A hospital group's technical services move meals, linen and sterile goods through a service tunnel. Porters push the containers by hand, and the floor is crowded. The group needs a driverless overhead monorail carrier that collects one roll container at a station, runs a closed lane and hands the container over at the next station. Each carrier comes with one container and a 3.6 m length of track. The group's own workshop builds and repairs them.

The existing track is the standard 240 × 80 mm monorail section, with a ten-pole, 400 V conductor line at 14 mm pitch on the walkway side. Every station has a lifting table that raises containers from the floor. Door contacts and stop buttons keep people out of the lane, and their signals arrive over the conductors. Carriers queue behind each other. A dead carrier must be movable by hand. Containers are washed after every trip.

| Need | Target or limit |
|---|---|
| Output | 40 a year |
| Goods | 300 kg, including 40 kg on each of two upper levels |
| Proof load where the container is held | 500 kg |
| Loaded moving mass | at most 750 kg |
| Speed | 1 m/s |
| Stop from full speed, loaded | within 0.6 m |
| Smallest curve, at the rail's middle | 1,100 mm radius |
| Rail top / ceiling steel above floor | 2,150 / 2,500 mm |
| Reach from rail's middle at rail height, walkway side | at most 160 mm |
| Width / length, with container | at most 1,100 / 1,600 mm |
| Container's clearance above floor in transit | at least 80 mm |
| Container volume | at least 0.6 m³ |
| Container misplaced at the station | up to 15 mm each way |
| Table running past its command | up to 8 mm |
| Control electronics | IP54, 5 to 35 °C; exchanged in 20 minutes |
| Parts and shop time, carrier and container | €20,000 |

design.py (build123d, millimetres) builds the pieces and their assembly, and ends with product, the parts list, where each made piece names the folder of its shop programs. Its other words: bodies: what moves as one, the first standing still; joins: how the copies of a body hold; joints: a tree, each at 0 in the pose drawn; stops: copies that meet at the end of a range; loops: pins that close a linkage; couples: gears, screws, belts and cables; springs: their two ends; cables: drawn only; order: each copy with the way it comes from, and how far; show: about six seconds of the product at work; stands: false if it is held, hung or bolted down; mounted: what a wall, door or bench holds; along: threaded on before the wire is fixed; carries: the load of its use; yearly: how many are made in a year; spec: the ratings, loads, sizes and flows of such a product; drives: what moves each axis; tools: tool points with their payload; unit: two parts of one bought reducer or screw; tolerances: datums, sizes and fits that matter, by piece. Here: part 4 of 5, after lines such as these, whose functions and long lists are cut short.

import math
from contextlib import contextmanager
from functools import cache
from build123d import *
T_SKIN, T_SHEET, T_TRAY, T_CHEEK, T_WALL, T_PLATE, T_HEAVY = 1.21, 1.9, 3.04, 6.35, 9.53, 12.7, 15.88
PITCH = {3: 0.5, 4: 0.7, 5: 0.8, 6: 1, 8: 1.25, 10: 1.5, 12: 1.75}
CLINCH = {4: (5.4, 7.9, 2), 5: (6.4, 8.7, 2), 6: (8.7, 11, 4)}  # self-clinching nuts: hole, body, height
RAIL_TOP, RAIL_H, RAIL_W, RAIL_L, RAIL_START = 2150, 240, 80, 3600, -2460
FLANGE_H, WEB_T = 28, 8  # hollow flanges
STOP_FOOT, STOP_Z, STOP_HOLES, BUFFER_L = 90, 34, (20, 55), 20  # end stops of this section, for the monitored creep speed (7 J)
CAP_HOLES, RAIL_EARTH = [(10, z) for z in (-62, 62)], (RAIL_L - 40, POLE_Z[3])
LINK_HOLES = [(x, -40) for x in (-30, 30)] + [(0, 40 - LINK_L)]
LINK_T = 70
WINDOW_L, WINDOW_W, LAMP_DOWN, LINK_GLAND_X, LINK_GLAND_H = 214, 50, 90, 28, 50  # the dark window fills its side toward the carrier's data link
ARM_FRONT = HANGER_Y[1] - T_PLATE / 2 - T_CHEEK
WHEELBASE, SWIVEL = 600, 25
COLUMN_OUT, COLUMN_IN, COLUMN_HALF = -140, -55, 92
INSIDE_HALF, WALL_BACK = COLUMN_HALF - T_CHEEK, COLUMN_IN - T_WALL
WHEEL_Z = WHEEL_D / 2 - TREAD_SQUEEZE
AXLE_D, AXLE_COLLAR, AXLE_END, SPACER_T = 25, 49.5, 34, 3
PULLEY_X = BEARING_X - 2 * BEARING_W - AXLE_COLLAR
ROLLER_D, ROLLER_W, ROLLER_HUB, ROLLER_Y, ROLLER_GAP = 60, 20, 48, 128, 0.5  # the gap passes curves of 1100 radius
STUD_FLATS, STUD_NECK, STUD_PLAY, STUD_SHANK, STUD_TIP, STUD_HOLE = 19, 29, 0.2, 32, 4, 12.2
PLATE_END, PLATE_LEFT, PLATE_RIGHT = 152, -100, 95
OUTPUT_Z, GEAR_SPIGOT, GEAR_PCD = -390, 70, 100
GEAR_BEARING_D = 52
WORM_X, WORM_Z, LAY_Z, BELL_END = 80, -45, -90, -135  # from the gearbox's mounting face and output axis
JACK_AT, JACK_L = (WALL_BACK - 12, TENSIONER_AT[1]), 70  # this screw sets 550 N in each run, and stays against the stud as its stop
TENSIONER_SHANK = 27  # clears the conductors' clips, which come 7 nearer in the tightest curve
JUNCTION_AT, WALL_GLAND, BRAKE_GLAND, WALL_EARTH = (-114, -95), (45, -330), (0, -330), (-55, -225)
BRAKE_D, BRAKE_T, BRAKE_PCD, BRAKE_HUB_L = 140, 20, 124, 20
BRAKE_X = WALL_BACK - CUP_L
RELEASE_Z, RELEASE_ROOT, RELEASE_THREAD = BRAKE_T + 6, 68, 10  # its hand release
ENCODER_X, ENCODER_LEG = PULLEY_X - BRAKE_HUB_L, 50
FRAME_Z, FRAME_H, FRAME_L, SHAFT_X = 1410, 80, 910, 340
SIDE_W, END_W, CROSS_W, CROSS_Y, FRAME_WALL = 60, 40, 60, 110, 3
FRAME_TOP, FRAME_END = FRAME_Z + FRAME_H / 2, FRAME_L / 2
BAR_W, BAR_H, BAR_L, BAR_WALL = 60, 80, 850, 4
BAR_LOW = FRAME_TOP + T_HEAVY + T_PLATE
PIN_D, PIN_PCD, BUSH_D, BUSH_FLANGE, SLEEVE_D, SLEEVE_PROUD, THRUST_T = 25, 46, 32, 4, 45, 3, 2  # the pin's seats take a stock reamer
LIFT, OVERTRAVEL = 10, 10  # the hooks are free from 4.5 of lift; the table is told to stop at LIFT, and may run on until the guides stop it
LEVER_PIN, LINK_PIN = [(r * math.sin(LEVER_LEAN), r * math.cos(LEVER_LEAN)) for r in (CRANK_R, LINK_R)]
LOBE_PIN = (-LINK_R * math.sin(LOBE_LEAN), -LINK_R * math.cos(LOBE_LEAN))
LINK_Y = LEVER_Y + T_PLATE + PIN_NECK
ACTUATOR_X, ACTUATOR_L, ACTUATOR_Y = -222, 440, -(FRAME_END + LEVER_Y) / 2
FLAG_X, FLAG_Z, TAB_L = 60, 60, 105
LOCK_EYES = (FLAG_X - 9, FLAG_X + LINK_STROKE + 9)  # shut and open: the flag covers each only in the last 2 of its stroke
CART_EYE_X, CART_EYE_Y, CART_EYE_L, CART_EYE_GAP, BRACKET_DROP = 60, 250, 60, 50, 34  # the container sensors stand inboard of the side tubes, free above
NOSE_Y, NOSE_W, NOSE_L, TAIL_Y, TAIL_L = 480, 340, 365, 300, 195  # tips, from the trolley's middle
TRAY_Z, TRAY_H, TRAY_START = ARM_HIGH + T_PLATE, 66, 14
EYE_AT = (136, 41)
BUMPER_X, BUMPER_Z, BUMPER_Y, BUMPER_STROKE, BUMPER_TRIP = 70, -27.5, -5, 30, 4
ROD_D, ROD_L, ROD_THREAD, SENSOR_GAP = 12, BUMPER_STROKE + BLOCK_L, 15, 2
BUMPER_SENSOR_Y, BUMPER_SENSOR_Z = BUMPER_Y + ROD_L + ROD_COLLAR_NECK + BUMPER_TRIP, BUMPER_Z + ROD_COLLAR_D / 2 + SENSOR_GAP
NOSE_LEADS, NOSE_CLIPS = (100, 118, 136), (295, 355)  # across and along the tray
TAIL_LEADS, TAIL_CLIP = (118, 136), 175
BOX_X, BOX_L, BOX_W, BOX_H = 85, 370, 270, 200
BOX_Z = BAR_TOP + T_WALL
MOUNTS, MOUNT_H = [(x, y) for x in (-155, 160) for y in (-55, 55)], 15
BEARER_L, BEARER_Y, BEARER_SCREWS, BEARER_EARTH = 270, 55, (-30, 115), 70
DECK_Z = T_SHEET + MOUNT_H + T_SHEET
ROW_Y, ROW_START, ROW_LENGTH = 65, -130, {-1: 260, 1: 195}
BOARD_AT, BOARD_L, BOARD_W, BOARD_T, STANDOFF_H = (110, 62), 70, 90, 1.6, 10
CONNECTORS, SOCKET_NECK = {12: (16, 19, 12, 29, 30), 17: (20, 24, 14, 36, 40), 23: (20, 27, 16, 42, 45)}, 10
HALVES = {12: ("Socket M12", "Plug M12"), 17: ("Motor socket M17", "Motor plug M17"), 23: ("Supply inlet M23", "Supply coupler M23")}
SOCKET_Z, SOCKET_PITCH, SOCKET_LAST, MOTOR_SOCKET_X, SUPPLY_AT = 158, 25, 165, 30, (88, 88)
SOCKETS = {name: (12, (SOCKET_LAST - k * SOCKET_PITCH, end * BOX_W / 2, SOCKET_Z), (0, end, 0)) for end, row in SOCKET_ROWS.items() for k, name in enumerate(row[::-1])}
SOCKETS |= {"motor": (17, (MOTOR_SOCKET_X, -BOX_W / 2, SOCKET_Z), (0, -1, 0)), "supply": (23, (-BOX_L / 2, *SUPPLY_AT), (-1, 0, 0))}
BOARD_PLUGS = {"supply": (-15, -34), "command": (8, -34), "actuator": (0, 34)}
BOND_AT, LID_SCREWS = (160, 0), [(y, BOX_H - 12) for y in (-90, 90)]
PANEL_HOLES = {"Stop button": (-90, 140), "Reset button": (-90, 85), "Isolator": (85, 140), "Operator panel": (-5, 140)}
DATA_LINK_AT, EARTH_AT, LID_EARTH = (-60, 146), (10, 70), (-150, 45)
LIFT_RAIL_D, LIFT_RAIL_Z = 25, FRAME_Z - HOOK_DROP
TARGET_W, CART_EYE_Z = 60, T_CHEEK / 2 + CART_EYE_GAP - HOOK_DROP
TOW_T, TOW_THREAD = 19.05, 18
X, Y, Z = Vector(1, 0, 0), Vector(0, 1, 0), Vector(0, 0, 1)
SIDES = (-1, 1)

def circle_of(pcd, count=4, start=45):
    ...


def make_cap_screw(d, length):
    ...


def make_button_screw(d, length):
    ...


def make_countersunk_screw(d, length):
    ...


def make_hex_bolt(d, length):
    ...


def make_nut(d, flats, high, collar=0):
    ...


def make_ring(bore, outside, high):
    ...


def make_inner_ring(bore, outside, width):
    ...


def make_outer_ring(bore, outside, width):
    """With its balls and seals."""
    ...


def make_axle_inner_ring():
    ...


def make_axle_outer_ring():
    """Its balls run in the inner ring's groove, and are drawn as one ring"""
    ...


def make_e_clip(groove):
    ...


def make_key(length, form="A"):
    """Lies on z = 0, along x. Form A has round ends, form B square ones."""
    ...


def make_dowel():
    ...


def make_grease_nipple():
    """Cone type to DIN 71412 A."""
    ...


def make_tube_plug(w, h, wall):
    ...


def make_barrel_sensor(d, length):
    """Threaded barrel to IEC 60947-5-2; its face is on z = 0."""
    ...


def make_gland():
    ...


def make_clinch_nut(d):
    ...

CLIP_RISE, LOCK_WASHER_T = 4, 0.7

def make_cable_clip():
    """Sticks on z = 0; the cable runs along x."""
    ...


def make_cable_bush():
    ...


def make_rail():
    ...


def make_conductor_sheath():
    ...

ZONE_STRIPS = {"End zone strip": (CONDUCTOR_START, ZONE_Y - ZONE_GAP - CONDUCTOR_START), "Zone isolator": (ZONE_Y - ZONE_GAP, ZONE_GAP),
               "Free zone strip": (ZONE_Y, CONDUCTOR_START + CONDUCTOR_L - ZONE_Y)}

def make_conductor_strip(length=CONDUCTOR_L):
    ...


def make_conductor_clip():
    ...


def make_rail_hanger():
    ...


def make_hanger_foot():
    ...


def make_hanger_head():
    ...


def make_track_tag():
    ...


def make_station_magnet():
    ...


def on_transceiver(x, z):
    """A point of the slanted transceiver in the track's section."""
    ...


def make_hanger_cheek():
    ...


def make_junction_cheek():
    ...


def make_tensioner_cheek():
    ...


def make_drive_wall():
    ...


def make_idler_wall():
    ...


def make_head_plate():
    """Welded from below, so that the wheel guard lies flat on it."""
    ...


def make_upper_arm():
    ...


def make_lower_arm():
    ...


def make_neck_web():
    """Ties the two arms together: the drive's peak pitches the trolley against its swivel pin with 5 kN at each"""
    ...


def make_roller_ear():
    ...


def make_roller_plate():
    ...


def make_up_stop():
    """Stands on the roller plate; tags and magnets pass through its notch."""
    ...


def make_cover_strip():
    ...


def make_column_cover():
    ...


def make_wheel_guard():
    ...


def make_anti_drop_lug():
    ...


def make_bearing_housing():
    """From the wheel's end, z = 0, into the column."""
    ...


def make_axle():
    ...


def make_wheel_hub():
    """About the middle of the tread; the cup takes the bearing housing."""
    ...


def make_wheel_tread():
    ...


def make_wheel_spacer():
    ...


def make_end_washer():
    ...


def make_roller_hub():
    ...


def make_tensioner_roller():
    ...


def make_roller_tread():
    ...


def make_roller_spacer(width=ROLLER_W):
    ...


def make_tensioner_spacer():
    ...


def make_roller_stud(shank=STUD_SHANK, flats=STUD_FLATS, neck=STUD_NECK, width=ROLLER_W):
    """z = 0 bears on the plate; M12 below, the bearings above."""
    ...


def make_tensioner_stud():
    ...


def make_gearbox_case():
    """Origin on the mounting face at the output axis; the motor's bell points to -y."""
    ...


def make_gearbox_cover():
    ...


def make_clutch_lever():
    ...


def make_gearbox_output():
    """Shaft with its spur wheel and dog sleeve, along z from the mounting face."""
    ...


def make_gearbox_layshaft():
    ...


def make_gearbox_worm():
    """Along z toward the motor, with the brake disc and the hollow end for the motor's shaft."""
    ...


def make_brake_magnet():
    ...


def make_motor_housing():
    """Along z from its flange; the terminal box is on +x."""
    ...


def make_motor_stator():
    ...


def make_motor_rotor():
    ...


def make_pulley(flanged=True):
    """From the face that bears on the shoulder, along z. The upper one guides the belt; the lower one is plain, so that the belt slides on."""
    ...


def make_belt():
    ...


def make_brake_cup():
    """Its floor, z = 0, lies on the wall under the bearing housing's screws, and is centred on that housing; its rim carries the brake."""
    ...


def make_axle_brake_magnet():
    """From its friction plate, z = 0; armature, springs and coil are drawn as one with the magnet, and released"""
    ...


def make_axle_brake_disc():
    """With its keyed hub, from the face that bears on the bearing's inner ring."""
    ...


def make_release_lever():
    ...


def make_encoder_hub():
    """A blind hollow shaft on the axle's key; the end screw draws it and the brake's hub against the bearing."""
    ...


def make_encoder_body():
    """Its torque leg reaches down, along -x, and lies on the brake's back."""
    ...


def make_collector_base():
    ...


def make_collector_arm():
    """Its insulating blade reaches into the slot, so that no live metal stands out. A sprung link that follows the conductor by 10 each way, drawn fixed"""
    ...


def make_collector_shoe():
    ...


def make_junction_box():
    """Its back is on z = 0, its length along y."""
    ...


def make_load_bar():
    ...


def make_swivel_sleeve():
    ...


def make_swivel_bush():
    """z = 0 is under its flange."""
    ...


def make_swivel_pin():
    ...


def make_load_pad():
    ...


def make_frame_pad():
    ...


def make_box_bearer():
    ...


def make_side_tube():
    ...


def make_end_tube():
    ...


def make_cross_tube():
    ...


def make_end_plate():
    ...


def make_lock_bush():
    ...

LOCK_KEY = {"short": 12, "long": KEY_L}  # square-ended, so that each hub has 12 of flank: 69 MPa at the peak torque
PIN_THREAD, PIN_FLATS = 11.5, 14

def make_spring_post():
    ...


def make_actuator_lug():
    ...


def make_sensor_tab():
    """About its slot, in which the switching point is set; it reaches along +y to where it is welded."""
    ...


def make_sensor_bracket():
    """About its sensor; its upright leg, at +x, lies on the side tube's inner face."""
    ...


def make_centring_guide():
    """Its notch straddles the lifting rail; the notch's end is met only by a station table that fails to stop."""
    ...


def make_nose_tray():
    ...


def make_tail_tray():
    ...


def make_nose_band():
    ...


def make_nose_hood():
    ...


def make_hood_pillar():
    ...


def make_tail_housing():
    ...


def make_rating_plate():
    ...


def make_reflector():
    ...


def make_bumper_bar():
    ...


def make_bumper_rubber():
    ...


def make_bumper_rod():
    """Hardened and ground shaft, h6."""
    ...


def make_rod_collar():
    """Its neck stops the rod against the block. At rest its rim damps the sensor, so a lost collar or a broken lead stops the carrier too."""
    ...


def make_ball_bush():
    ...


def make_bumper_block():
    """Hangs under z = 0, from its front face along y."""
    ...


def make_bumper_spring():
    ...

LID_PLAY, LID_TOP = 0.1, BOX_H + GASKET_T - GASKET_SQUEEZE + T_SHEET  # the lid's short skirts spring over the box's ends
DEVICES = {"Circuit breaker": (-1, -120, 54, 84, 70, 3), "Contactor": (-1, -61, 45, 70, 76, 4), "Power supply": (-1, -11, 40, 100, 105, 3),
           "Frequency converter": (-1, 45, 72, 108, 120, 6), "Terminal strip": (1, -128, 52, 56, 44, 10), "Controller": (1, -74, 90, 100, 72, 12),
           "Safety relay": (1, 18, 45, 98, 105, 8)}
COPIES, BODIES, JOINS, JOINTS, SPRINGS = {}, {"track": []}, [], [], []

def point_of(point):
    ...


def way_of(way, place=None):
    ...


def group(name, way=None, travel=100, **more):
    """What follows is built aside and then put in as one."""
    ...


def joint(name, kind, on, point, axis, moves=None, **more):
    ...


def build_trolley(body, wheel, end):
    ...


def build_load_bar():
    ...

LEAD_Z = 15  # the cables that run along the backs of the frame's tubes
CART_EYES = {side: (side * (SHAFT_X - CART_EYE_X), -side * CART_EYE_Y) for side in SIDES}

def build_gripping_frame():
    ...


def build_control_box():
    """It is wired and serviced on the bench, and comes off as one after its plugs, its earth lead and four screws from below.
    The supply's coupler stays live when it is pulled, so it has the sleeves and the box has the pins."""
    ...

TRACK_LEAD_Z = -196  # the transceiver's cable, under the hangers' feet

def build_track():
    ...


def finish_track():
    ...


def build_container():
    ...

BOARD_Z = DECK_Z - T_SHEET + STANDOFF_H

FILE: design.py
TRAVEL = [RAIL_START + STOP_FOOT + BUFFER_L + WHEELBASE / 2 + PLATE_END, RAIL_START + RAIL_L - STOP_FOOT - BUFFER_L - WHEELBASE / 2 - PLATE_END]

joint("travel", "slide", "track", (0, -WHEELBASE / 2, RAIL_TOP), Y, "drive trolley", range=TRAVEL)
joint("front swivel", "hinge", "drive trolley", (0, -WHEELBASE / 2, BAR_LOW), Z, "frame", range=[-SWIVEL, SWIVEL])
joint("rear swivel", "hinge", "frame", (0, WHEELBASE / 2, BAR_LOW), Z, "idler trolley", range=[-SWIVEL, SWIVEL])
# the station's table lifts the container out of the hooks' seats. With the lock open it takes it FLOOR_GAP down to the floor, where the gallery
# passes 22 under the shut hooks; the container is then free of the carrier, so the joint covers only the lift
joint("handover", "slide", "frame", (SHAFT_X, 0, LIFT_RAIL_Z), Z, "container", range=[0, LIFT + OVERTRAVEL], holds_by="load")
build_track()
with group("carrier", Y, 2100):
    build_load_bar()
    build_trolley("drive trolley", "drive wheel", -1)
    build_trolley("idler trolley", "idler wheel", 1)
    build_gripping_frame()
    build_control_box()
finish_track()
build_container()

# ---------------------------------------------------------------- pieces

ORANGE, YELLOW, BLUE, BLACK, GREY = "#c63d14 paint", "#d9c516 paint", "#185a94 paint", "#1c1c1c paint", "#9a9c98 paint"
S235, S355, DC01, INOX, AL_SHEET = "mild steel S235", "structural steel S355", "steel DC01", "stainless steel 304", "aluminium 5052-H32"
FREE, C45, ALLOY, ACETAL, ZINC = "free-cutting steel 11SMnPb30", "steel C45", "alloy steel 42CrMo4", "acetal (POM)", "zinc steel"

MADE = [
    ("aluminium 6063-T6", "aluminium", ["Rail"]),
    (S355, GREY, ["Rail hanger"]),
    (S235, GREY, ["Hanger foot", "Hanger head", "End stop", "Transceiver arm"]),
    (S355, ORANGE, ["Hanger cheek", "Junction cheek", "Tensioner cheek", "Drive wall", "Idler wall", "Head plate", "Upper arm", "Lower arm", "Neck web", "Roller ear",
                    "Roller plate", "Up-stop", "Lock lever"]),
    (S235, ORANGE, ["Cover strip", "Load bar", "Swivel sleeve", "Load pad", "Frame pad", "Box bearer", "Side tube", "End tube", "Cross tube", "End plate",
                    "Actuator lug", "Spring post", "Sensor tab", "Sensor bracket"]),
    (DC01, ORANGE, ["Column cover", "Wheel guard", "Control box", "Box panel end", "Box link end", "Box lid"]),
    (DC01, YELLOW, ["Nose band", "Tail housing"]),
    (S355, BLACK, ["Nose tray", "Tail tray"]),
    (S235, BLACK, ["Bumper bar", "Lock link"]),
    (S355, "blackened steel", ["Anti-drop lug"]),
    (C45, "blackened steel", ["Bearing housing", "Brake cup", "Lock shaft", "Lock hook"]),
    (ALLOY, "steel", ["Axle", "Swivel pin"]),
    (C45, ZINC, ["Roller stud", "Tensioner stud"]),
    (FREE, ZINC, ["Wheel spacer", "Roller spacer", "Tensioner spacer", "End washer", "Link pin", "Spring pin", "Rod collar"]),
    ("aluminium 6061-T6", "aluminium", ["Hood pillar", "Bumper block", "Tensioner roller"]),
    ("hardened shaft steel", "steel", ["Bumper rod"]),
    ("phosphor bronze", "bronze", ["Swivel bush"]),
    (ACETAL, "black plastic", ["Lock bush", "Centring guide"]),
    (ACETAL, "white plastic", ["Corner roller"]),
    ("spring steel", "steel", ["Lock spring", "Bumper spring"]),
    ("ABS", "#202420 plastic", ["Nose hood"]),
    ("rubber EPDM", "black rubber", ["Bumper rubber"]),
    ("foam", "black rubber", ["Lid gasket"]),
    ("galvanised steel DX51D", ZINC, ["Electrical plate"]),
    ("FR4", "green plastic", ["Lock board"]),
    ("stainless steel 303", "stainless steel", ["Corner bush"]),
    ("stainless steel 303", "blackened steel", ["Tow pin"]),
    (INOX, "stainless steel", ["Corner post", "Top end rail", "Top side rail", "End sill", "Side sill", "Floor beam", "Ring end", "Ring side", "Gallery post",
                               "Gallery bar", "Lifting rail", "Shelf ledge", "Floor sheet", "Roof sheet", "Castor plate", "Corner plate",
                               "Tow plate", "Door stop", "Bolt keeper", "Locating collar", "Sensor target", "Rebate strip"]),
    (INOX, BLUE, ["Side wall", "Door", "Lap strip"]),
    (AL_SHEET, BLUE, ["End panel"]),
    (AL_SHEET, "#b0a88e paint", ["Card holder"]),
    (AL_SHEET, "aluminium", ["Shelf"]),
]
PIECES = {name: {"folder": name.lower().replace(" ", "_").replace("-", "_"), "material": material, "finish": finish} for material, finish, names in MADE for name in names}


def thread(male, d, start, end, pitch=None):
    return {"male": male, "d": d, "pitch": pitch or PITCH[d], "from": list(start), "to": list(end)}


def bought(name, material, finish, grams, *threads):
    return {"bought": name, "material": material, "finish": finish, "grams": grams, **({"threads": list(threads)} if threads else {})}


def barrel(name, d, length, finish="nickel"):
    return bought(name, "brass", finish, round(d * length / 20), thread(True, d, (0, 0, 0), (0, 0, 8 - length), 1))

for name, threads in {
    "Roller stud": [thread(True, 12, (0, 0, -4), (0, 0, -STUD_SHANK))],
    "Tensioner stud": [thread(True, 12, (0, 0, -4), (0, 0, -TENSIONER_SHANK))],
    "Link pin": [thread(True, 8, (0, 0, -2.5), (0, 0, -PIN_THREAD))],
    "Spring pin": [thread(True, 8, (0, 0, -2.5), (0, 0, -PIN_THREAD))],
    "Bumper rod": [thread(False, 6, (0, 0, 0), (0, 0, ROD_THREAD)), thread(False, 6, (0, 0, ROD_L), (0, 0, ROD_L - ROD_THREAD))],
    "Tow pin": [thread(True, 12, (0, 0, 3.5), (0, 0, TOW_THREAD))],
    "Lock lever": [thread(False, 8, (*pin, 0), (*pin, T_PLATE)) for pin in (LEVER_PIN, LINK_PIN)],
    "Lock hook": [thread(False, 8, (*LOBE_PIN, 0), (*LOBE_PIN, T_PLATE))],
    "Actuator lug": [thread(False, 8, (0, LEVER_PIN[1] - FRAME_H / 2, 0), (0, LEVER_PIN[1] - FRAME_H / 2, T_PLATE))],
    "Tow plate": [thread(False, 12, (0, 0, 0), (0, 0, -TOW_T))],
}.items():
    PIECES[name]["threads"] = threads

GEARMOTOR = "monorail gear motor 0.55 kW 400 V 1400 rpm, worm and spur gearbox 11.7:1, spring brake 1.8 N m"  # more would lock the leading wheel
AXLE_BRAKE = "flat spring-applied brake 32 N m, 24 V 24 W, 400 J a stop, bore 25 with keyway, with hand release"
CONDUCTOR, COLLECTOR = "insulated conductor rail 100 A, 14 mm pitch", "sprung current collector, 10 poles, 25 A, 14 mm pitch"
ENCODER, ACTUATOR = "hollow shaft safety encoder 24 V, sine and cosine, 1024 periods", "ball screw linear actuator 24 V 2 A, 500 N, 300 mm stroke, with holding brake and potentiometer"
CASTOR, HINGE, TRANSCEIVER = "stainless swivel castor 160 mm, 200 kg", "stainless weld-on butt hinge 60 mm", "infrared data transceiver 24 V"
PANEL_THREAD = thread(True, 22, (0, 0, 0), (0, 0, -16), 1)
WHEEL, ROLLER = "monorail wheel 160x46, cast polyurethane bonded on a steel core, bore 25 with keyway, 650 kg", "guide roller 60x20, cast polyurethane bonded on an aluminium core, for two 6001"
BOLT = "stainless weld-on spring bolt 10 mm, with hold-open detent"

STANDARD = {"Cap screw": "ISO4762", "Button screw": "ISO7380", "Countersunk screw": "ISO10642", "Hex bolt": "ISO4017",
            "Locknut": "ISO7040", "Nut": "ISO4032", "Washer": "ISO7089", "E-clip": "DIN6799"}
PIECES |= {name: {"bought": f"{code} {name.removeprefix(kind).split(',')[0].strip()}"} for kind, code in STANDARD.items() for name in COPIES if name.startswith(kind)}
PIECES |= {f"Bearing 6001 {ring} ring": {"bought": "BEARING 6001"} for ring in ("inner", "outer")}
PIECES |= {f"Bearing 6305 {ring} ring": bought("deep groove ball bearing 6305-2RS 25x62x17", "steel", "steel", grams) for ring, grams in (("inner", 60), ("outer", 170))}
PIECES |= {f"Lock key 8x7x{length}": bought(f"parallel key 8x7x{length}, square ends, key steel DIN 6880", C45, "steel", round(0.44 * length)) for length in LOCK_KEY.values()}
for size, (neck, _, high, *_) in CONNECTORS.items():
    fixed, free, kind, grams = {12: ("panel socket", "angled cable plug", "M12 keyed, 24 V 4 A", 16),
                                17: ("female panel socket, finger-safe,", "male angled cable plug", "M17 keyed, 400 V 14 A, 4 power and 2 brake poles", 50),
                                23: ("male panel inlet", "female angled cable connector, finger-safe,", "M23 keyed, 400 V 20 A, 4 power and 4 signal poles", 80)}[size]
    PIECES[HALVES[size][0]] = bought(f"{fixed} {kind}, IP67", "brass", "nickel", grams, thread(True, neck, (0, 0, 0), (0, 0, -SOCKET_NECK), 1.5),
                                     thread(False, size, (0, 0, high), (0, 0, high - 8), 1))
    PIECES[HALVES[size][1]] = bought(f"{free} {kind}, IP67", "PA6", "black plastic", grams, thread(True, size, (0, 0, high), (0, 0, high - 7), 1))
    PIECES[f"Socket nut M{neck}"] = bought(f"flat nut M{neck}x1.5", "brass", "nickel", 4, thread(False, neck, (0, 0, 0), (0, 0, 4), 1.5))
PIECES |= {f"Mounting rail {length}": bought(f"top hat rail 35x7.5x{length}", "steel", ZINC, round(0.35 * length)) for length in ROW_LENGTH.values()}
PIECES |= {f"Clinch nut M{d}": {"bought": f"CLINCH M{d}"} for d in CLINCH}
for name in ("Hex bolt M8x12, thread lock", "Hex bolt M10x50, thread lock"):  # the container is washed after each trip
    PIECES[name] |= {"material": INOX, "finish": "stainless steel"}
PIECES |= {
    "Stop dowel": {"bought": "ISO2338 10x24"},
    "Key 8x7x25": bought("parallel key DIN 6885 A 8x7x25", C45, "steel", 10),
    "Ball bush": bought("linear ball bush LM12UU 12x21x30, sealed", "steel", "steel", 42),
    "Grease nipple": bought("grease nipple DIN 71412 A M10", "steel", ZINC, 7, thread(True, 10, (0, 0, 0), (0, 0, -6))),
    "Wheel hub": bought(WHEEL, "steel", "blackened steel", 3400),
    "Wheel tread": bought(WHEEL, "TPU", "#2c3428 plastic", 200),
    "Roller hub": bought(ROLLER, "aluminium", "aluminium", 66),
    "Roller tread": bought(ROLLER, "TPU", "#2c3428 plastic", 24),
    "Earth screw": {"bought": "ISO7380 M6x8"},
    "Serrated washer": bought("serrated lock washer DIN 6798 A 6.4", "steel", ZINC, 0.4),
    "Cable clip": bought("self-adhesive cable clip for 5 to 6 mm", "PA6", "black plastic", 1),
    "Cable bush": bought("ribbed cable bush for a 20 mm hole", "PA6", "black plastic", 2),
    "Door grip": bought("snap-in recessed grip 100x28", "PA6", "light grey plastic", 14),
    "Board standoff": {"bought": "STANDOFF M3x10"},
    "Cable gland": {"bought": "GLAND M16"},
    "Sensor nut M12": {"bought": "ISO4035 M12x1"},
    "Earth stud": {"bought": "STUD M5x12"},
    "Station magnet": {"bought": "MAGNET 30x3"},
    "Panel rivet": bought("countersunk blind rivet 4x8, small 90 degree head", INOX, "stainless steel", 1) | {"set": True},
    "Card rivet": {"bought": "RIVET 4x3.11"},
    "Sensor nut M18": bought("sensor nut M18x1", "brass", "nickel", 8, thread(False, 18, (0, 0, 0), (0, 0, 4), 1)),
    "Panel nut M22": bought("panel nut M22x1", "PA6", "black plastic", 3, thread(False, 22, (0, 0, 0), (0, 0, 6), 1)),
    "Load bar plug": bought("ribbed tube plug 80x60", "LDPE", "black plastic", 20),
    "Post plug": bought("ribbed tube plug 30x30", "LDPE", "light grey plastic", 4),
    "Gallery plug": bought("ribbed tube plug 25x25", "LDPE", "light grey plastic", 3),
    "Shim": bought("shim ring DIN 988 25x35x0.7", "steel", "steel", 3),
    "Thrust washer": bought("hardened thrust washer 25x52x2", "steel", "steel", 26),
    "Conductor sheath": bought(CONDUCTOR, "PVC", "#a8765c plastic", 440),
    "Conductor strip": bought(CONDUCTOR, "copper", "copper", 860),
    "Free zone strip": bought(CONDUCTOR, "copper", "copper", 375),
    "End zone strip": bought(CONDUCTOR, "copper", "copper", 470),
    "Zone isolator": bought(CONDUCTOR, "PA6", "black plastic", 2),
    "Conductor end cap": bought("conductor rail end cap, 10 poles", "PA6", "dark grey plastic", 80),
    "Conductor clip": bought("conductor rail clip, 10 poles", "PA6", "black plastic", 45),
    "Feed terminal": bought("conductor end feed terminal 400 V, 10 poles", "PA6", "dark grey plastic", 120),
    "Rubber buffer": bought("rubber buffer 30x20 with M8 stud", "rubber", "black rubber", 30, thread(True, 8, (0, 0, 0), (0, 0, -10))),
    "Track tag": bought("self-adhesive passive RFID disc tag for metal, 30 mm", "PA6", "black plastic", 5),
    "Transceiver": bought(TRANSCEIVER, "aluminium", "light grey paint", 1400, *[thread(False, 6, (x, y, 0), (x, y, 14)) for x, y in LINK_HOLES]),
    "Transceiver window": bought(TRANSCEIVER, "PC", "#2a1c1c plastic", 25),
    "Transceiver lamp": bought(TRANSCEIVER, "PC", "red plastic", 2),
    "Transceiver gland": bought(TRANSCEIVER, "PA6", "black plastic", 20),
    "Transceiver plug": bought(TRANSCEIVER, "PA6", "#4a483c plastic", 120),
    "Gearbox case": bought(GEARMOTOR, "aluminium", "#4a3c40 paint", 4400, *[thread(False, 8, (0, y, z), (18, y, z)) for y, z in circle_of(GEAR_PCD)]),
    "Gearbox cover": bought(GEARMOTOR, "aluminium", "#4a3c40 paint", 1400),
    "Clutch lever": bought(GEARMOTOR, "steel", ZINC, 200),
    "Gearbox bearing": bought(GEARMOTOR, "steel", "steel", 150),
    "Gearbox output": bought(GEARMOTOR, "steel", "steel", 2900, thread(False, 10, (0, 0, PULLEY_X - COLUMN_IN - AXLE_END), (0, 0, PULLEY_X - COLUMN_IN - AXLE_END + 24))),
    "Gearbox layshaft": bought(GEARMOTOR, "steel", "bronze", 1900),
    "Gearbox worm": bought(GEARMOTOR, "steel", "steel", 850),
    "Brake magnet": bought(GEARMOTOR, "steel", "blackened steel", 1300),
    "Motor housing": bought(GEARMOTOR, "aluminium", "#4a3c40 paint", 2200),
    "Motor stator": bought(GEARMOTOR, "steel", "copper", 3600),
    "Motor rotor": bought(GEARMOTOR, "steel", "steel", 2300),
    "Pulley": bought("timing pulley 40 teeth 8M 30, bore 25 with keyway", "steel", "blackened steel", 1600),
    "Plain pulley": bought("timing pulley 40 teeth 8M 30 without flanges, bore 25 with keyway", "steel", "blackened steel", 1450),
    "Toothed belt": bought("high-torque toothed belt 1280-8M-30, 8 mm pitch, 2000 N working pull", "rubber", "black rubber", 220),
    "Axle brake magnet": bought(AXLE_BRAKE, "steel", "blackened steel", 1750, thread(False, 6, (-ENCODER_LEG, 0, BRAKE_T), (-ENCODER_LEG, 0, BRAKE_T - 9)),
                                thread(False, 6, (0, -RELEASE_ROOT, RELEASE_Z), (0, RELEASE_THREAD + 2 - RELEASE_ROOT, RELEASE_Z))),
    "Axle brake disc": bought(AXLE_BRAKE, "steel", "steel", 200),
    "Release lever": bought("screw-in brake release lever M6, with thread lock", "steel", "blackened steel", 30, thread(True, 6, (0, 0, 0), (0, 0, -RELEASE_THREAD))),
    "Encoder body": bought(ENCODER, "aluminium", "aluminium", 300),
    "Encoder hub": bought(ENCODER, "steel", "steel", 110),
    "Collector base": bought(COLLECTOR, "PA6-GF30", "black plastic", 260),
    "Collector arm": bought(COLLECTOR, "PA6-GF30", "black plastic", 25),
    "Collector shoe": bought(COLLECTOR, "copper", "copper", 5),
    "Junction box": bought("junction box with 10 terminals 400 V and gland", "PC", "light grey plastic", 150),
    "Actuator body": bought(ACTUATOR, "aluminium", "#564a2c paint", 1500),
    "Actuator rod": bought(ACTUATOR, "steel", "blackened steel", 300),
    "Reflector": bought("self-adhesive reflector 100x100", "acrylic", "white plastic", 45),
    "Rating plate": bought("self-adhesive anodised rating plate 90x55", "aluminium", "#30321f paint", 13),
    "Bumper sensor": barrel("inductive safety sensor M12 24 V, 4 mm range, closed while damped", 12, 50),
    "Container sensor": barrel("ultrasonic distance sensor M18 24 V, 0 to 10 V over 20 to 100 mm, axial lead", 18, CART_EYE_L),
    "Lock sensor": barrel("inductive sensor M12x70 24 V, 4 mm range", 12, 70),
    "Distance sensor": barrel("optical distance sensor M18 24 V, 4 m range, with distance output 0 to 10 V, switching output and test input", 18, 60, "red plastic"),
    "Stop switch": barrel("magnetic stop switch M18 24 V", 18, 60),
    "Tag reader": barrel("RFID read head M18 24 V", 18, 60),
    "Data link": barrel("infrared data link M18 24 V", 18, 60),
    "Rubber mount": bought("rubber mount 20x15 M6", "rubber", "black rubber", 18, thread(True, 6, (0, 0, 0), (0, 0, -10)), thread(False, 6, (0, 0, MOUNT_H), (0, 0, 6))),
    "Circuit breaker": bought("circuit breaker 400 V 6 A, 3 poles", "PA6", "light grey plastic", 360),
    "Contactor": bought("contactor 400 V 9 A, 4 poles, mirror contact and make contact for 24 V DC 6 A, coil 24 V", "PA6", "dark grey plastic", 300),
    "Power supply": bought("power supply 400 V to 24 V 5 A", "aluminium", "aluminium", 600),
    "Frequency converter": bought("frequency converter 400 V 0.75 kW with two-channel safe torque off, brake output and braking resistor", "PC", "dark grey plastic", 1100),
    "Terminal strip": bought("terminal strip 10 x 2.5 mm2 400 V with earth terminal", "PA6", "light grey plastic", 110),
    "Controller": bought("programmable controller 24 V, 14 inputs, 4 analogue inputs, 10 outputs, 2 serial ports", "PC", "#4c5a64 plastic", 400),
    "Safety relay": bought("configurable two-channel safety relay 24 V with speed monitor, 20 inputs, 6 outputs of 2 A", "PA6", "yellow plastic", 300),
    "Stop button": bought("emergency stop button 22 mm, 2 break contacts", "PA6", "red plastic", 60, PANEL_THREAD),
    "Reset button": bought("push button 22 mm, 1 make contact", "PA6", "blue plastic", 30, PANEL_THREAD),
    "Isolator": bought("isolator switch 400 V 16 A, 3 poles", "PA6", "dark red plastic", 110, PANEL_THREAD),
    "Operator panel": bought("operator panel 24 V for a 22 mm hole", "PC", "dark grey plastic", 150, PANEL_THREAD),
    "Castor head": bought(CASTOR, INOX, "stainless steel", 700),
    "Castor fork": bought(CASTOR, INOX, "stainless steel", 600),
    "Castor wheel": bought(CASTOR, "PA6", "white plastic", 560),
    "Hinge fixed leaf": bought(HINGE, INOX, "stainless steel", 50),
    "Hinge moving leaf": bought(HINGE, INOX, "stainless steel", 45),
    "Bolt case": bought(BOLT, INOX, "stainless steel", 150),
    "Door bolt": bought(BOLT, INOX, "stainless steel", 55),
}

# ---------------------------------------------------------------- cables

BEND, WIRE_D, MAINS_D, PLUG_H = 3.5, 4, 6, 12  # bend radius in diameters


def cable(d, *runs):
    """Each run is a body and the corners that the cable rounds on it; between two runs it hangs in a slack loop."""
    through = []
    for body, *corners in runs:
        corners = [Vector(*corner) for corner in corners]
        ways = [(b - a).normalized() for a, b in zip(corners, corners[1:])]
        stops = [(corners[0], ways[0])]
        for corner, before, after in zip(corners[1:], ways, ways[1:]):
            reach = BEND * d * math.tan(math.radians(before.get_angle(after) / 2))
            if reach > 0.01:
                stops += [(corner - before * reach, before), (corner + after * reach, after)]
        through += [[body, point_of(point), way_of(way)] for point, way in stops + [(corners[-1], ways[-1])]]
    return {"d": d, "finish": "black rubber", "through": through}


def in_box(*points):
    return [(BOX_X + x, y, BOX_Z + z) for x, y, z in points]


def terminal(name, side, pole, level):
    """The way down from a level in the control box into a unit's terminal."""
    row, x, width, length, height, poles = DEVICES[name]
    x, y = x + width * (pole + 0.5) / poles, row * ROW_Y + side * (length / 2 - 5)
    return in_box((x, y, level), (x, y, DECK_Z + height - 18))


def plug(name, level):
    x, y, _ = Vector(*BOARD_AT) + Vector(*BOARD_PLUGS[name])
    return in_box((x, y, level), (x, y, BOARD_Z + BOARD_T + PLUG_H))


def panel(name, rise, reach):
    """From the back of a unit in the box's wall."""
    y, z = PANEL_HOLES[name]
    return in_box((40 - BOX_L / 2, y, z + rise), (reach, y, z + rise))


def to_plug(name, low=60):
    """Up outside the box, from a level, into a plug."""
    size, point, way = SOCKETS[name]
    reach, leg = CONNECTORS[size][3:]
    x, y, z = Vector(point) + Vector(way) * reach
    return in_box((x, y, low), (x, y, z - leg))


def from_socket(name, reach=30, rise=0):
    """The way from a point in the box to the back of a socket."""
    _, point, way = SOCKETS[name]
    return in_box(*[Vector(point) + Z * rise - Vector(way) * (SOCKET_NECK + depth) for depth in (reach, 0)])


def nose_lead(lane, start, join_at):
    """From a sensor down to the tray's floor, through its clips, and over the rear edge."""
    x, floor = NOSE_LEADS[lane], TRAY + T_TRAY + CLIP_RISE
    return ["drive trolley", *start, (x, NOSE + join_at, floor), (x, NOSE + NOSE_L + 35, floor), (x, NOSE + NOSE_L + 35, floor - 30)]


def tail_lead(lane):
    """From a rear bumper's sensor down to the tray's floor, through its clip, and over the front edge."""
    x, top, floor = TAIL_LEADS[lane], TRAY + BUMPER_SENSOR_Z + 50, TRAY + T_TRAY + CLIP_RISE
    start, eye, edge = SIDES[lane] * BUMPER_X, TAIL - BUMPER_SENSOR_Y, TAIL - TAIL_L - 22
    return ["idler trolley", (start, eye, top), (start, eye, top + 40 - 15 * lane), (x, eye + 70, top + 40 - 15 * lane), (x, eye + 70, floor), (x, edge, floor), (x, edge, floor - 30)]


def wire(d, start, end):
    return cable(d, ["frame", *start[::-1], *end])


FRONT, REAR, UNDER_RAIL = -WHEELBASE / 2, WHEELBASE / 2, RAIL_TOP - RAIL_H - 68
NOSE, TAIL, TRAY, MOTOR_Z = FRONT - NOSE_Y, REAR + TAIL_Y, RAIL_TOP + TRAY_Z, RAIL_TOP + OUTPUT_Z + WORM_Z
BUMPER_EYE, JUNCTION_Y = NOSE + BUMPER_SENSOR_Y, REAR - COLUMN_HALF - 22
JUNCTION_Z, GLAND_Z = RAIL_TOP + JUNCTION_AT[1], RAIL_TOP + WALL_GLAND[1]
RAIL_END, WEB_LEAD = RAIL_START + RAIL_L, WEB_T / 2 + CLIP_RISE
FRONT_LEAD, CROSS_LEAD, OVER_FRAME = END_W - FRAME_END + CLIP_RISE, CROSS_Y + CROSS_W / 2 + CLIP_RISE, FRAME_TOP + CLIP_RISE
EARTH_HEAD, EARTH_Z = LOCK_WASHER_T + 3.3, RAIL_TOP + RAIL_EARTH[1]
ACTUATOR_LEAD, CART_EYE_LEAD = FRAME_Z + 110, FRAME_Z + CART_EYE_Z + CART_EYE_L
BRAKE_LEAD, ENCODER_LEAD = BRAKE_X - 14, ENCODER_X - 15


def on_arm(x, z, out):
    x, z = on_transceiver(x, z)
    return x, ARM_FRONT - out, RAIL_TOP + z


# Supply rails
#   400 V 3~ 6 A   track feed terminal, conductors 1 to 3, earth on 4, signals on 5 to 8, collector shoes, junction box, 8-core trunk cable,
#                  female M23 coupler, male inlet, terminal strip, isolator, circuit breaker; from there the power supply, and the contactor
#                  and converter. What lies ahead of the isolator is opened only with the track's section locked off
#   24 V DC 5 A    power supply, to the controller (sensors, panel, data link), the safety relay (encoder, its sensors, axle brake) and,
#                  through the contactor's make contact (6 A), the lock board
#   24 V DC 1 A    track feed terminal, to the transceiver, the free zone of conductor 5, the run permit on 6 and the reset on 7
# Earth
#   conductor 4 and its two shoes; leads of their own to rail, idler trolley, control box, lid and load bar; the electrical plate by the
#   terminal strip's earth terminal, and the drive trolley by the motor's cable
# Loads and inputs; every lead to the box ends in a keyed plug
#   travel motor, 1.5 A rated, 2.3 A peak   frequency converter (2.3 A, 3.5 A peak), female M17 socket, male plug, screened 4 x 1.5 + 2 x 0.75 mm2
#   motor's spring brake, 0.2 A             the converter's brake output, through the contactor's fourth pole, in the motor's cable
#   axle brake, 1 A                         an output of the safety relay (2 A, with a varistor for a fast drop), M12 plug, 2 x 0.75 mm2
#   lock actuator, 2 A, and potentiometer   reversing relays and 3 A fuse of the lock board, 5 x 0.75 mm2; the controller commands them,
#                                           and stops at the lock's sensors; 39 mm of the stroke are used
#   two container sensors                   analogue inputs of the controller: 50 mm is seated in the hooks, which with the lock shut frees the
#                                           travel; 40 mm at both is raised, which stops the table and frees the lock; the guides stop it at 30
#   distance sensor                         its distance output to an analogue input of the controller, its switching output to the safety relay
#   tag reader, stop switch, two lock sensors, data link   controller inputs
#   stop button, reset button, four bumper sensors, encoder, conductors 5 to 7   inputs of the safety relay
# Queueing
#   3.2 m behind another carrier the controller ramps down at 0.5 m/s2, which has it at creep by 2.1 m. It halts at 0.6 m, and moves on by
#   itself when the gap opens. The safety relay's limit at 1.5 m and the bumpers trip only if this fails.
# Stop circuit
#   The safety relay cuts the converter's safe torque off, the axle brake and the contactor, which parts the supply, the lock board's 24 V and
#   the motor brake's lead. It reads the contactor's mirror contact, reports to the controller, and starts again only by the reset button, or by
#   a pulse on conductor 7 from the lane's door. The controller trips it if encoder and converter differ in speed: a stripped belt, an open clutch.
#   It permits 1 m/s only forward, with conductor 5 live and the distance sensor free for 1.5 m. The brakes give 400 N at the rear wheel and
#   Otherwise it holds the carrier to creep (0.1 m/s, tripping at 0.13), from which it stops in 18 of the 26 mm that a tripped bumper has left.
#   Such carriers don't stop for people. The tunnel's door contacts and stop buttons belong to the site: they drop conductor 6, which stops all.
CABLES = [
    cable(5, ["track", on_arm(LINK_GLAND_X, LINK_GLAND_H, LINK_T / 2), on_arm(LINK_GLAND_X, LINK_GLAND_H + 15, LINK_T / 2), (215, ARM_FRONT - 14, RAIL_TOP - 125),
              (WEB_LEAD, ARM_FRONT - 14, RAIL_TOP + TRACK_LEAD_Z), (WEB_LEAD, RAIL_END + 45, RAIL_TOP + TRACK_LEAD_Z), (-16, RAIL_END + 45, RAIL_TOP - 155),
              (-16, RAIL_END, RAIL_TOP - 155)]),
    cable(10, ["idler trolley", (-110, REAR - 30, JUNCTION_Z), (-110, REAR - COLUMN_HALF, JUNCTION_Z)]),
    cable(10, ["idler trolley", (JUNCTION_AT[0], JUNCTION_Y, JUNCTION_Z - 63), (JUNCTION_AT[0], JUNCTION_Y, JUNCTION_Z - 120), (-175, JUNCTION_Y, TRAY + 170), (-175, JUNCTION_Y, TRAY)],
          ["frame", *to_plug("supply", 10)]),
    cable(10, ["drive trolley", (120, -505, MOTOR_Z + 20), (120, -470, MOTOR_Z + 20), (140, -400, MOTOR_Z + 20), (140, -400, MOTOR_Z - 30)], ["frame", *to_plug("motor")]),
    cable(5, nose_lead(2, [(EYE_AT[0], NOSE + y, TRAY + EYE_AT[1]) for y in (61, 110)], 170), ["frame", *to_plug("distance", -10)]),
    cable(5, nose_lead(1, [(BUMPER_X + x, BUMPER_EYE + y, TRAY + BUMPER_SENSOR_Z + z) for x, y, z in ((0, 0, 50), (0, 0, 70), (44, 20, 70))], 245),
          ["frame", *to_plug("front bumper 2", -10)]),
    cable(5, nose_lead(0, [(-BUMPER_X, BUMPER_EYE, TRAY + BUMPER_SENSOR_Z + z) for z in (50, 76)], 265), ["frame", *to_plug("front bumper 1", -10)]),
    *[cable(5, tail_lead(lane), ["frame", *to_plug(f"rear bumper {lane + 1}", -10)]) for lane in (0, 1)],
    cable(5, ["drive trolley", (0, FRONT + ROLLER_Y, UNDER_RAIL), (0, FRONT + ROLLER_Y, UNDER_RAIL - 25), (140, FRONT + ROLLER_Y, UNDER_RAIL - 25),
              (155, -310, UNDER_RAIL - 25), (155, -310, MOTOR_Z)], ["frame", *to_plug("stop switch", 90)]),
    cable(6, ["actuator", (ACTUATOR_X + 60, ACTUATOR_Y + 12, ACTUATOR_LEAD), (ACTUATOR_X + 60, ACTUATOR_Y + 20, ACTUATOR_LEAD)],
          ["frame", (ACTUATOR_X + 60, FRONT_LEAD, FRAME_TOP + 25), (ACTUATOR_X + 60, FRONT_LEAD, FRAME_Z + LEAD_Z), (BOX_X + SOCKET_LAST, FRONT_LEAD, FRAME_Z + LEAD_Z),
           *to_plug("actuator", FRAME_Z + LEAD_Z - BOX_Z)]),
    cable(6, ["idler trolley", (ENCODER_LEAD, REAR + 27, RAIL_TOP + WHEEL_Z - 27), (ENCODER_LEAD, REAR + WALL_GLAND[0], RAIL_TOP + 30),
              (ENCODER_LEAD, REAR + WALL_GLAND[0], GLAND_Z), (200, REAR + WALL_GLAND[0], GLAND_Z), (200, REAR + WALL_GLAND[0], MOTOR_Z)],
          ["frame", *to_plug("encoder", 90)]),
    cable(5, ["idler trolley", (BRAKE_LEAD, REAR + 42, RAIL_TOP + WHEEL_Z - 56), (BRAKE_LEAD, REAR + 42, GLAND_Z + 90), (BRAKE_LEAD, REAR + BRAKE_GLAND[0], GLAND_Z + 40),
              (BRAKE_LEAD, REAR + BRAKE_GLAND[0], GLAND_Z), (50, REAR + BRAKE_GLAND[0], GLAND_Z), (50, REAR + BRAKE_GLAND[0], MOTOR_Z)],
          ["frame", *to_plug("axle brake", 90)]),
    cable(5, ["idler trolley", (0, REAR - ROLLER_Y, UNDER_RAIL), (0, REAR - ROLLER_Y, UNDER_RAIL - 25), (125, 320, UNDER_RAIL - 10), (125, 320, MOTOR_Z)],
          ["frame", *to_plug("tag reader", 90)]),
    *[cable(5, ["frame", (x, LINK_Y - SENSOR_GAP - 70, FRAME_Z + FLAG_Z), (x, 390, FRAME_Z + FLAG_Z), *to_plug(name, -90)]) for x, name in zip(LOCK_EYES, ("lock shut", "lock open"))],
    cable(5, ["frame", (*CART_EYES[-1], CART_EYE_LEAD), (*CART_EYES[-1], OVER_FRAME), (CART_EYES[-1][0], CROSS_LEAD, FRAME_Z + LEAD_Z),
              (BOX_X + SOCKET_LAST - SOCKET_PITCH, CROSS_LEAD, FRAME_Z + LEAD_Z), *to_plug("container 1", -80)]),
    cable(5, ["frame", (*CART_EYES[1], CART_EYE_LEAD), (*CART_EYES[1], OVER_FRAME), (CART_EYES[1][0], -40, OVER_FRAME), (BOX_X + SOCKET_LAST, 40, OVER_FRAME),
              *to_plug("container 2", OVER_FRAME - BOX_Z)]),
    wire(MAINS_D, from_socket("supply"), terminal("Terminal strip", 1, 6, SUPPLY_AT[1])),
    wire(MAINS_D, from_socket("motor", rise=3), terminal("Frequency converter", 1, 0, SOCKET_Z + 3)),
    wire(WIRE_D, from_socket("motor", 20, -4), terminal("Contactor", 1, 0, 150)),
    wire(WIRE_D, from_socket("actuator", 20), plug("actuator", 192)),
    *[wire(WIRE_D, from_socket(name, reach), terminal(*end)) for name, reach, end in (
        ("stop switch", 30, ("Controller", -1, 8, 170)), ("lock shut", 30, ("Controller", -1, 7, 150)), ("lock open", 30, ("Controller", -1, 9, 150)),
        ("tag reader", 30, ("Controller", -1, 10, 160)), ("container 1", 50, ("Controller", 1, 9, 178)), ("container 2", 65, ("Controller", 1, 7, 186)),
        ("front bumper 1", 30, ("Safety relay", -1, 1, 172)), ("front bumper 2", 25, ("Safety relay", -1, 2, 180)), ("distance", 20, ("Safety relay", -1, 3, 188)),
        ("rear bumper 1", 30, ("Safety relay", -1, 5, 150)), ("rear bumper 2", 30, ("Safety relay", -1, 6, 156)), ("encoder", 30, ("Safety relay", -1, 7, 148)))],
    wire(WIRE_D, from_socket("distance", 35, -4), terminal("Controller", -1, 11, 160)),
    wire(WIRE_D, from_socket("axle brake"), terminal("Safety relay", 1, 5, 172)),
    wire(MAINS_D, panel("Isolator", -5, -120)[::-1], terminal("Terminal strip", -1, 1, 135)),
    wire(MAINS_D, panel("Isolator", 5, -111)[::-1], terminal("Circuit breaker", 1, 0, 145)),
    wire(MAINS_D, terminal("Circuit breaker", -1, 1, 112), terminal("Contactor", -1, 1, 112)),
    wire(MAINS_D, terminal("Circuit breaker", -1, 0, 130), terminal("Power supply", -1, 1, 130)),
    wire(MAINS_D, terminal("Contactor", -1, 3, 150), terminal("Frequency converter", -1, 0, 150)),
    wire(WIRE_D, terminal("Power supply", 1, 0, 130), terminal("Controller", -1, 4, 130)),
    wire(WIRE_D, terminal("Power supply", 1, 2, 130), terminal("Safety relay", -1, 0, 130)),
    wire(WIRE_D, terminal("Power supply", 1, 1, 142), terminal("Contactor", 1, 2, 142)),
    wire(WIRE_D, [*in_box((-30, 5, 190)), *terminal("Contactor", 1, 1, 190)], plug("supply", 190)),
    wire(WIRE_D, terminal("Safety relay", 1, 4, 136), terminal("Contactor", 1, 3, 136)),
    wire(WIRE_D, terminal("Safety relay", -1, 4, 145), terminal("Frequency converter", 1, 4, 145)),
    wire(WIRE_D, terminal("Safety relay", 1, 0, 124), terminal("Controller", 1, 5, 124)),
    wire(WIRE_D, terminal("Safety relay", 1, 3, 130), terminal("Terminal strip", 1, 8, 130)),
    wire(WIRE_D, terminal("Contactor", -1, 0, 168), terminal("Frequency converter", -1, 5, 168)),
    wire(WIRE_D, terminal("Controller", 1, 11, 134), plug("command", 134)),
    wire(WIRE_D, terminal("Controller", -1, 6, 150), terminal("Frequency converter", 1, 3, 150)),
    wire(WIRE_D, terminal("Terminal strip", -1, 7, 95), terminal("Controller", -1, 2, 95)),
    wire(WIRE_D, panel("Operator panel", -5, -95)[::-1], terminal("Controller", -1, 0, 135)),
    wire(WIRE_D, panel("Stop button", 0, -125)[::-1], [*in_box((-90, -60, 165)), *terminal("Safety relay", 1, 1, 145)]),
    wire(WIRE_D, panel("Reset button", 0, -130)[::-1], [*in_box((-130, -20, 110)), *terminal("Safety relay", 1, 2, 152)]),
    wire(WIRE_D, in_box((115, *DATA_LINK_AT), (BOX_L / 2 - 48, *DATA_LINK_AT)), terminal("Controller", -1, 5, 170)),
    wire(WIRE_D, in_box((-150, *EARTH_AT), (12 - BOX_L / 2, *EARTH_AT)), terminal("Terminal strip", -1, 3, 70)),
    wire(WIRE_D, in_box((*LID_EARTH, 160), (*LID_EARTH, LID_TOP - 12)), [*in_box((-150, 10, 110)), *terminal("Terminal strip", -1, 4, 85)]),
    wire(WIRE_D, in_box((BEARER_EARTH, BEARER_Y, -40), (BEARER_EARTH, BEARER_Y, -T_WALL - EARTH_HEAD)), in_box((*BOND_AT, -40), (*BOND_AT, T_SHEET - 12))),
    cable(WIRE_D, ["idler trolley", *[(x, REAR + y, RAIL_TOP + z) for x, y, z in ((-111, -30, -180), (-111, WALL_EARTH[0], -180), (-111, *WALL_EARTH),
                                                                                    (WALL_BACK - EARTH_HEAD, *WALL_EARTH))]]),
    cable(WIRE_D, ["track", (-16, RAIL_END, EARTH_Z), (-16, RAIL_END + 25, EARTH_Z), (30, RAIL_END + 25, EARTH_Z), (30, RAIL_START + RAIL_EARTH[0], EARTH_Z),
                   (WEB_T / 2 + EARTH_HEAD, RAIL_START + RAIL_EARTH[0], EARTH_Z)]),
]

if __name__ == "__main__":
    assembly = Compound(children=[
        *[place * make_rail_hanger() for place in COPIES["Rail hanger"]],  # Rail hanger
        *[place * make_hanger_foot() for place in COPIES["Hanger foot"]],  # Hanger foot
        *[place * make_hanger_head() for place in COPIES["Hanger head"]],  # Hanger head
        *[place * make_rail() for place in COPIES["Rail"]],  # Rail
        *[place * make_button_screw(8, 20) for place in COPIES["Button screw M8x20, thread lock"]],  # Button screw M8x20, thread lock
        *[place * make_cable_clip() for place in COPIES["Cable clip"]],  # Cable clip
        *[place * make_conductor_clip() for place in COPIES["Conductor clip"]],  # Conductor clip
        *[place * make_button_screw(5, 10) for place in COPIES["Button screw M5x10, thread lock"]],  # Button screw M5x10, thread lock
        *[place * make_conductor_sheath() for place in COPIES["Conductor sheath"]],  # Conductor sheath
        *[place * make_conductor_strip() for place in COPIES["Conductor strip"]],  # Conductor strip
        *[place * make_conductor_strip(ZONE_STRIPS["End zone strip"][1]) for place in COPIES["End zone strip"]],  # End zone strip
        *[place * make_conductor_strip(ZONE_STRIPS["Zone isolator"][1]) for place in COPIES["Zone isolator"]],  # Zone isolator
        *[place * make_conductor_strip(ZONE_STRIPS["Free zone strip"][1]) for place in COPIES["Free zone strip"]],  # Free zone strip
        *[place * make_track_tag() for place in COPIES["Track tag"]],  # Track tag
        *[place * make_station_magnet() for place in COPIES["Station magnet"]],  # Station magnet
        *[place * make_load_bar() for place in COPIES["Load bar"]],  # Load bar
        *[place * make_swivel_sleeve() for place in COPIES["Swivel sleeve"]],  # Swivel sleeve
        *[place * make_load_pad() for place in COPIES["Load pad"]],  # Load pad
        *[place * make_box_bearer() for place in COPIES["Box bearer"]],  # Box bearer
        *[place * make_tube_plug(BAR_W, BAR_H, BAR_WALL) for place in COPIES["Load bar plug"]],  # Load bar plug
        *[place * make_swivel_bush() for place in COPIES["Swivel bush"]],  # Swivel bush
        *[place * make_drive_wall() for place in COPIES["Drive wall"]],  # Drive wall
        *[place * make_upper_arm() for place in COPIES["Upper arm"]],  # Upper arm
        *[place * make_head_plate() for place in COPIES["Head plate"]],  # Head plate
        *[place * make_hanger_cheek() for place in COPIES["Hanger cheek"]],  # Hanger cheek
        *[place * make_tensioner_cheek() for place in COPIES["Tensioner cheek"]],  # Tensioner cheek
        *[place * make_neck_web() for place in COPIES["Neck web"]],  # Neck web
        *[place * make_lower_arm() for place in COPIES["Lower arm"]],  # Lower arm
        *[place * make_cover_strip() for place in COPIES["Cover strip"]],  # Cover strip
        *[place * make_roller_plate() for place in COPIES["Roller plate"]],  # Roller plate
        *[place * make_up_stop() for place in COPIES["Up-stop"]],  # Up-stop
        *[place * make_roller_ear() for place in COPIES["Roller ear"]],  # Roller ear
        *[place * make_bearing_housing() for place in COPIES["Bearing housing"]],  # Bearing housing
        *[place * make_axle_inner_ring() for place in COPIES["Bearing 6305 inner ring"]],  # Bearing 6305 inner ring
        *[place * make_axle_outer_ring() for place in COPIES["Bearing 6305 outer ring"]],  # Bearing 6305 outer ring
        *[place * make_axle() for place in COPIES["Axle"]],  # Axle
        *[place * make_wheel_spacer() for place in COPIES["Wheel spacer"]],  # Wheel spacer
        *[place * make_key(25) for place in COPIES["Key 8x7x25"]],  # Key 8x7x25
        *[place * make_cap_screw(8, 20) for place in COPIES["Cap screw M8x20, thread lock"]],  # Cap screw M8x20, thread lock
        *[place * make_wheel_hub() for place in COPIES["Wheel hub"]],  # Wheel hub
        *[place * make_wheel_tread() for place in COPIES["Wheel tread"]],  # Wheel tread
        *[place * make_end_washer() for place in COPIES["End washer"]],  # End washer
        *[place * make_hex_bolt(10, 25) for place in COPIES["Hex bolt M10x25, thread lock"]],  # Hex bolt M10x25, thread lock
        *[place * make_roller_hub() for place in COPIES["Roller hub"]],  # Roller hub
        *[place * make_roller_tread() for place in COPIES["Roller tread"]],  # Roller tread
        *[place * make_roller_spacer() for place in COPIES["Roller spacer"]],  # Roller spacer
        *[place * make_inner_ring(12, 28, 8) for place in COPIES["Bearing 6001 inner ring"]],  # Bearing 6001 inner ring
        *[place * make_outer_ring(12, 28, 8) for place in COPIES["Bearing 6001 outer ring"]],  # Bearing 6001 outer ring
        *[place * make_roller_stud() for place in COPIES["Roller stud"]],  # Roller stud
        *[place * make_e_clip(9) for place in COPIES["E-clip 9"]],  # E-clip 9
        *[place * make_nut(12, 18, 10.8, 3.6) for place in COPIES["Locknut M12"]],  # Locknut M12
        *[place * make_anti_drop_lug() for place in COPIES["Anti-drop lug"]],  # Anti-drop lug
        *[place * make_cap_screw(8, 30) for place in COPIES["Cap screw M8x30, thread lock"]],  # Cap screw M8x30, thread lock
        *[place * make_nose_tray() for place in COPIES["Nose tray"]],  # Nose tray
        *[place * make_clinch_nut(6) for place in COPIES["Clinch nut M6"]],  # Clinch nut M6
        *[place * make_barrel_sensor(12, 50) for place in COPIES["Bumper sensor"]],  # Bumper sensor
        *[place * make_nut(12, 18, 6) for place in COPIES["Sensor nut M12"]],  # Sensor nut M12
        *[place * make_bumper_block() for place in COPIES["Bumper block"]],  # Bumper block
        *[place * make_ball_bush() for place in COPIES["Ball bush"]],  # Ball bush
        *[place * make_ring(6.4, 12, 1.6) for place in COPIES["Washer M6"]],  # Washer M6
        *[place * make_nut(6, 10, 5.2, 1.8) for place in COPIES["Locknut M6"]],  # Locknut M6
        *[place * make_bumper_spring() for place in COPIES["Bumper spring"]],  # Bumper spring
        *[place * make_bumper_bar() for place in COPIES["Bumper bar"]],  # Bumper bar
        *[place * make_bumper_rubber() for place in COPIES["Bumper rubber"]],  # Bumper rubber
        *[place * make_bumper_rod() for place in COPIES["Bumper rod"]],  # Bumper rod
        *[place * make_countersunk_screw(6, 25) for place in COPIES["Countersunk screw M6x25, thread lock"]],  # Countersunk screw M6x25, thread lock
        *[place * make_rod_collar() for place in COPIES["Rod collar"]],  # Rod collar
        *[place * make_button_screw(6, 25) for place in COPIES["Button screw M6x25, thread lock"]],  # Button screw M6x25, thread lock

        *[place * make_cap_screw(8, 16) for place in COPIES["Cap screw M8x16, thread lock"]],  # Cap screw M8x16, thread lock
        *[place * make_barrel_sensor(18, 60) for place in COPIES["Distance sensor"]],  # Distance sensor
        *[place * make_nut(18, 24, 4) for place in COPIES["Sensor nut M18"]],  # Sensor nut M18
        *[place * make_gearbox_case() for place in COPIES["Gearbox case"]],  # Gearbox case
        *[place * make_gearbox_cover() for place in COPIES["Gearbox cover"]],  # Gearbox cover
        *[place * make_clutch_lever() for place in COPIES["Clutch lever"]],  # Clutch lever
        *[place * make_ring(AXLE_D, GEAR_BEARING_D, 16) for place in COPIES["Gearbox bearing"]],  # Gearbox bearing
        *[place * make_gearbox_output() for place in COPIES["Gearbox output"]],  # Gearbox output
        *[place * make_gearbox_layshaft() for place in COPIES["Gearbox layshaft"]],  # Gearbox layshaft
        *[place * make_gearbox_worm() for place in COPIES["Gearbox worm"]],  # Gearbox worm
        *[place * make_brake_magnet() for place in COPIES["Brake magnet"]],  # Brake magnet
        *[place * make_motor_housing() for place in COPIES["Motor housing"]],  # Motor housing
        *[place * make_motor_stator() for place in COPIES["Motor stator"]],  # Motor stator
        *[place * make_motor_rotor() for place in COPIES["Motor rotor"]],  # Motor rotor
        *[place * make_cap_screw(8, 25) for place in COPIES["Cap screw M8x25, thread lock"]],  # Cap screw M8x25, thread lock
        *[place * make_pulley() for place in COPIES["Pulley"]],  # Pulley
        *[place * make_pulley(flanged=False) for place in COPIES["Plain pulley"]],  # Plain pulley
        *[place * make_tensioner_stud() for place in COPIES["Tensioner stud"]],  # Tensioner stud
        *[place * make_tensioner_roller() for place in COPIES["Tensioner roller"]],  # Tensioner roller
        *[place * make_tensioner_spacer() for place in COPIES["Tensioner spacer"]],  # Tensioner spacer
        *[place * make_hex_bolt(8, JACK_L) for place in COPIES["Hex bolt M8x70"]],  # Hex bolt M8x70
        *[place * make_nut(8, 13, 6.8) for place in COPIES["Nut M8"]],  # Nut M8
        *[place * make_ring(13, 24, 2.5) for place in COPIES["Washer M12"]],  # Washer M12
        *[place * make_belt() for place in COPIES["Toothed belt"]],  # Toothed belt
        *[place * make_hood_pillar() for place in COPIES["Hood pillar"]],  # Hood pillar
        *[place * make_button_screw(6, 12) for place in COPIES["Button screw M6x12, thread lock"]],  # Button screw M6x12, thread lock
        *[place * make_nose_hood() for place in COPIES["Nose hood"]],  # Nose hood
        *[place * make_button_screw(6, 12) for place in COPIES["Button screw M6x12, nylon patch"]],  # Button screw M6x12, nylon patch
        *[place * make_nose_band() for place in COPIES["Nose band"]],  # Nose band
        *[place * make_button_screw(6, 10) for place in COPIES["Button screw M6x10, thread lock"]],  # Button screw M6x10, thread lock
        *[place * make_barrel_sensor(18, 60) for place in COPIES["Stop switch"]],  # Stop switch
        *[place * make_column_cover() for place in COPIES["Column cover"]],  # Column cover
        *[place * make_wheel_guard() for place in COPIES["Wheel guard"]],  # Wheel guard
        *[place * make_button_screw(6, 8) for place in COPIES["Button screw M6x8, thread lock"]],  # Button screw M6x8, thread lock
        *[place * make_ring(PIN_D + 0.1, 52, THRUST_T) for place in COPIES["Thrust washer"]],  # Thrust washer
        *[place * make_swivel_pin() for place in COPIES["Swivel pin"]],  # Swivel pin
        *[place * make_grease_nipple() for place in COPIES["Grease nipple"]],  # Grease nipple
        *[place * make_cap_screw(6, 20) for place in COPIES["Cap screw M6x20, thread lock"]],  # Cap screw M6x20, thread lock
        *[place * make_idler_wall() for place in COPIES["Idler wall"]],  # Idler wall
        *[place * make_junction_cheek() for place in COPIES["Junction cheek"]],  # Junction cheek
        *[place * make_brake_cup() for place in COPIES["Brake cup"]],  # Brake cup
        *[place * make_axle_brake_magnet() for place in COPIES["Axle brake magnet"]],  # Axle brake magnet
        *[place * make_axle_brake_disc() for place in COPIES["Axle brake disc"]],  # Axle brake disc
        *[place * make_release_lever() for place in COPIES["Release lever"]],  # Release lever
        *[place * make_encoder_body() for place in COPIES["Encoder body"]],  # Encoder body
        *[place * make_encoder_hub() for place in COPIES["Encoder hub"]],  # Encoder hub
        *[place * make_collector_base() for place in COPIES["Collector base"]],  # Collector base
        *[place * make_collector_arm() for place in COPIES["Collector arm"]],  # Collector arm
        *[place * make_collector_shoe() for place in COPIES["Collector shoe"]],  # Collector shoe
        *[place * make_ring(6.4, 11, LOCK_WASHER_T) for place in COPIES["Serrated washer"]],  # Serrated washer
        *[place * make_button_screw(6, 8) for place in COPIES["Earth screw"]],  # Earth screw
        *[place * make_cable_bush() for place in COPIES["Cable bush"]],  # Cable bush
        *[place * make_gland() for place in COPIES["Cable gland"]],  # Cable gland
        *[place * make_junction_box() for place in COPIES["Junction box"]],  # Junction box
        *[place * make_cap_screw(5, 16) for place in COPIES["Cap screw M5x16, nylon patch"]],  # Cap screw M5x16, nylon patch
        *[place * make_tail_tray() for place in COPIES["Tail tray"]],  # Tail tray
        *[place * make_tail_housing() for place in COPIES["Tail housing"]],  # Tail housing
        *[place * make_reflector() for place in COPIES["Reflector"]],  # Reflector
        *[place * make_barrel_sensor(18, 60) for place in COPIES["Tag reader"]],  # Tag reader
        *[place * make_side_tube() for place in COPIES["Side tube"]],  # Side tube
        *[place * make_cross_tube() for place in COPIES["Cross tube"]],  # Cross tube
        *[place * make_end_tube() for place in COPIES["End tube"]],  # End tube
        *[place * make_frame_pad() for place in COPIES["Frame pad"]],  # Frame pad
        *[place * make_end_plate() for place in COPIES["End plate"]],  # End plate
        *[place * make_actuator_lug() for place in COPIES["Actuator lug"]],  # Actuator lug
        *[place * make_spring_post() for place in COPIES["Spring post"]],  # Spring post
        *[place * make_sensor_tab() for place in COPIES["Sensor tab"]],  # Sensor tab
        *[place * make_sensor_bracket() for place in COPIES["Sensor bracket"]],  # Sensor bracket
        *[place * make_rating_plate() for place in COPIES["Rating plate"]],  # Rating plate
        *[place * make_lock_bush() for place in COPIES["Lock bush"]],  # Lock bush
        *[place * make_dowel() for place in COPIES["Stop dowel"]],  # Stop dowel
        *[place * make_centring_guide() for place in COPIES["Centring guide"]],  # Centring guide
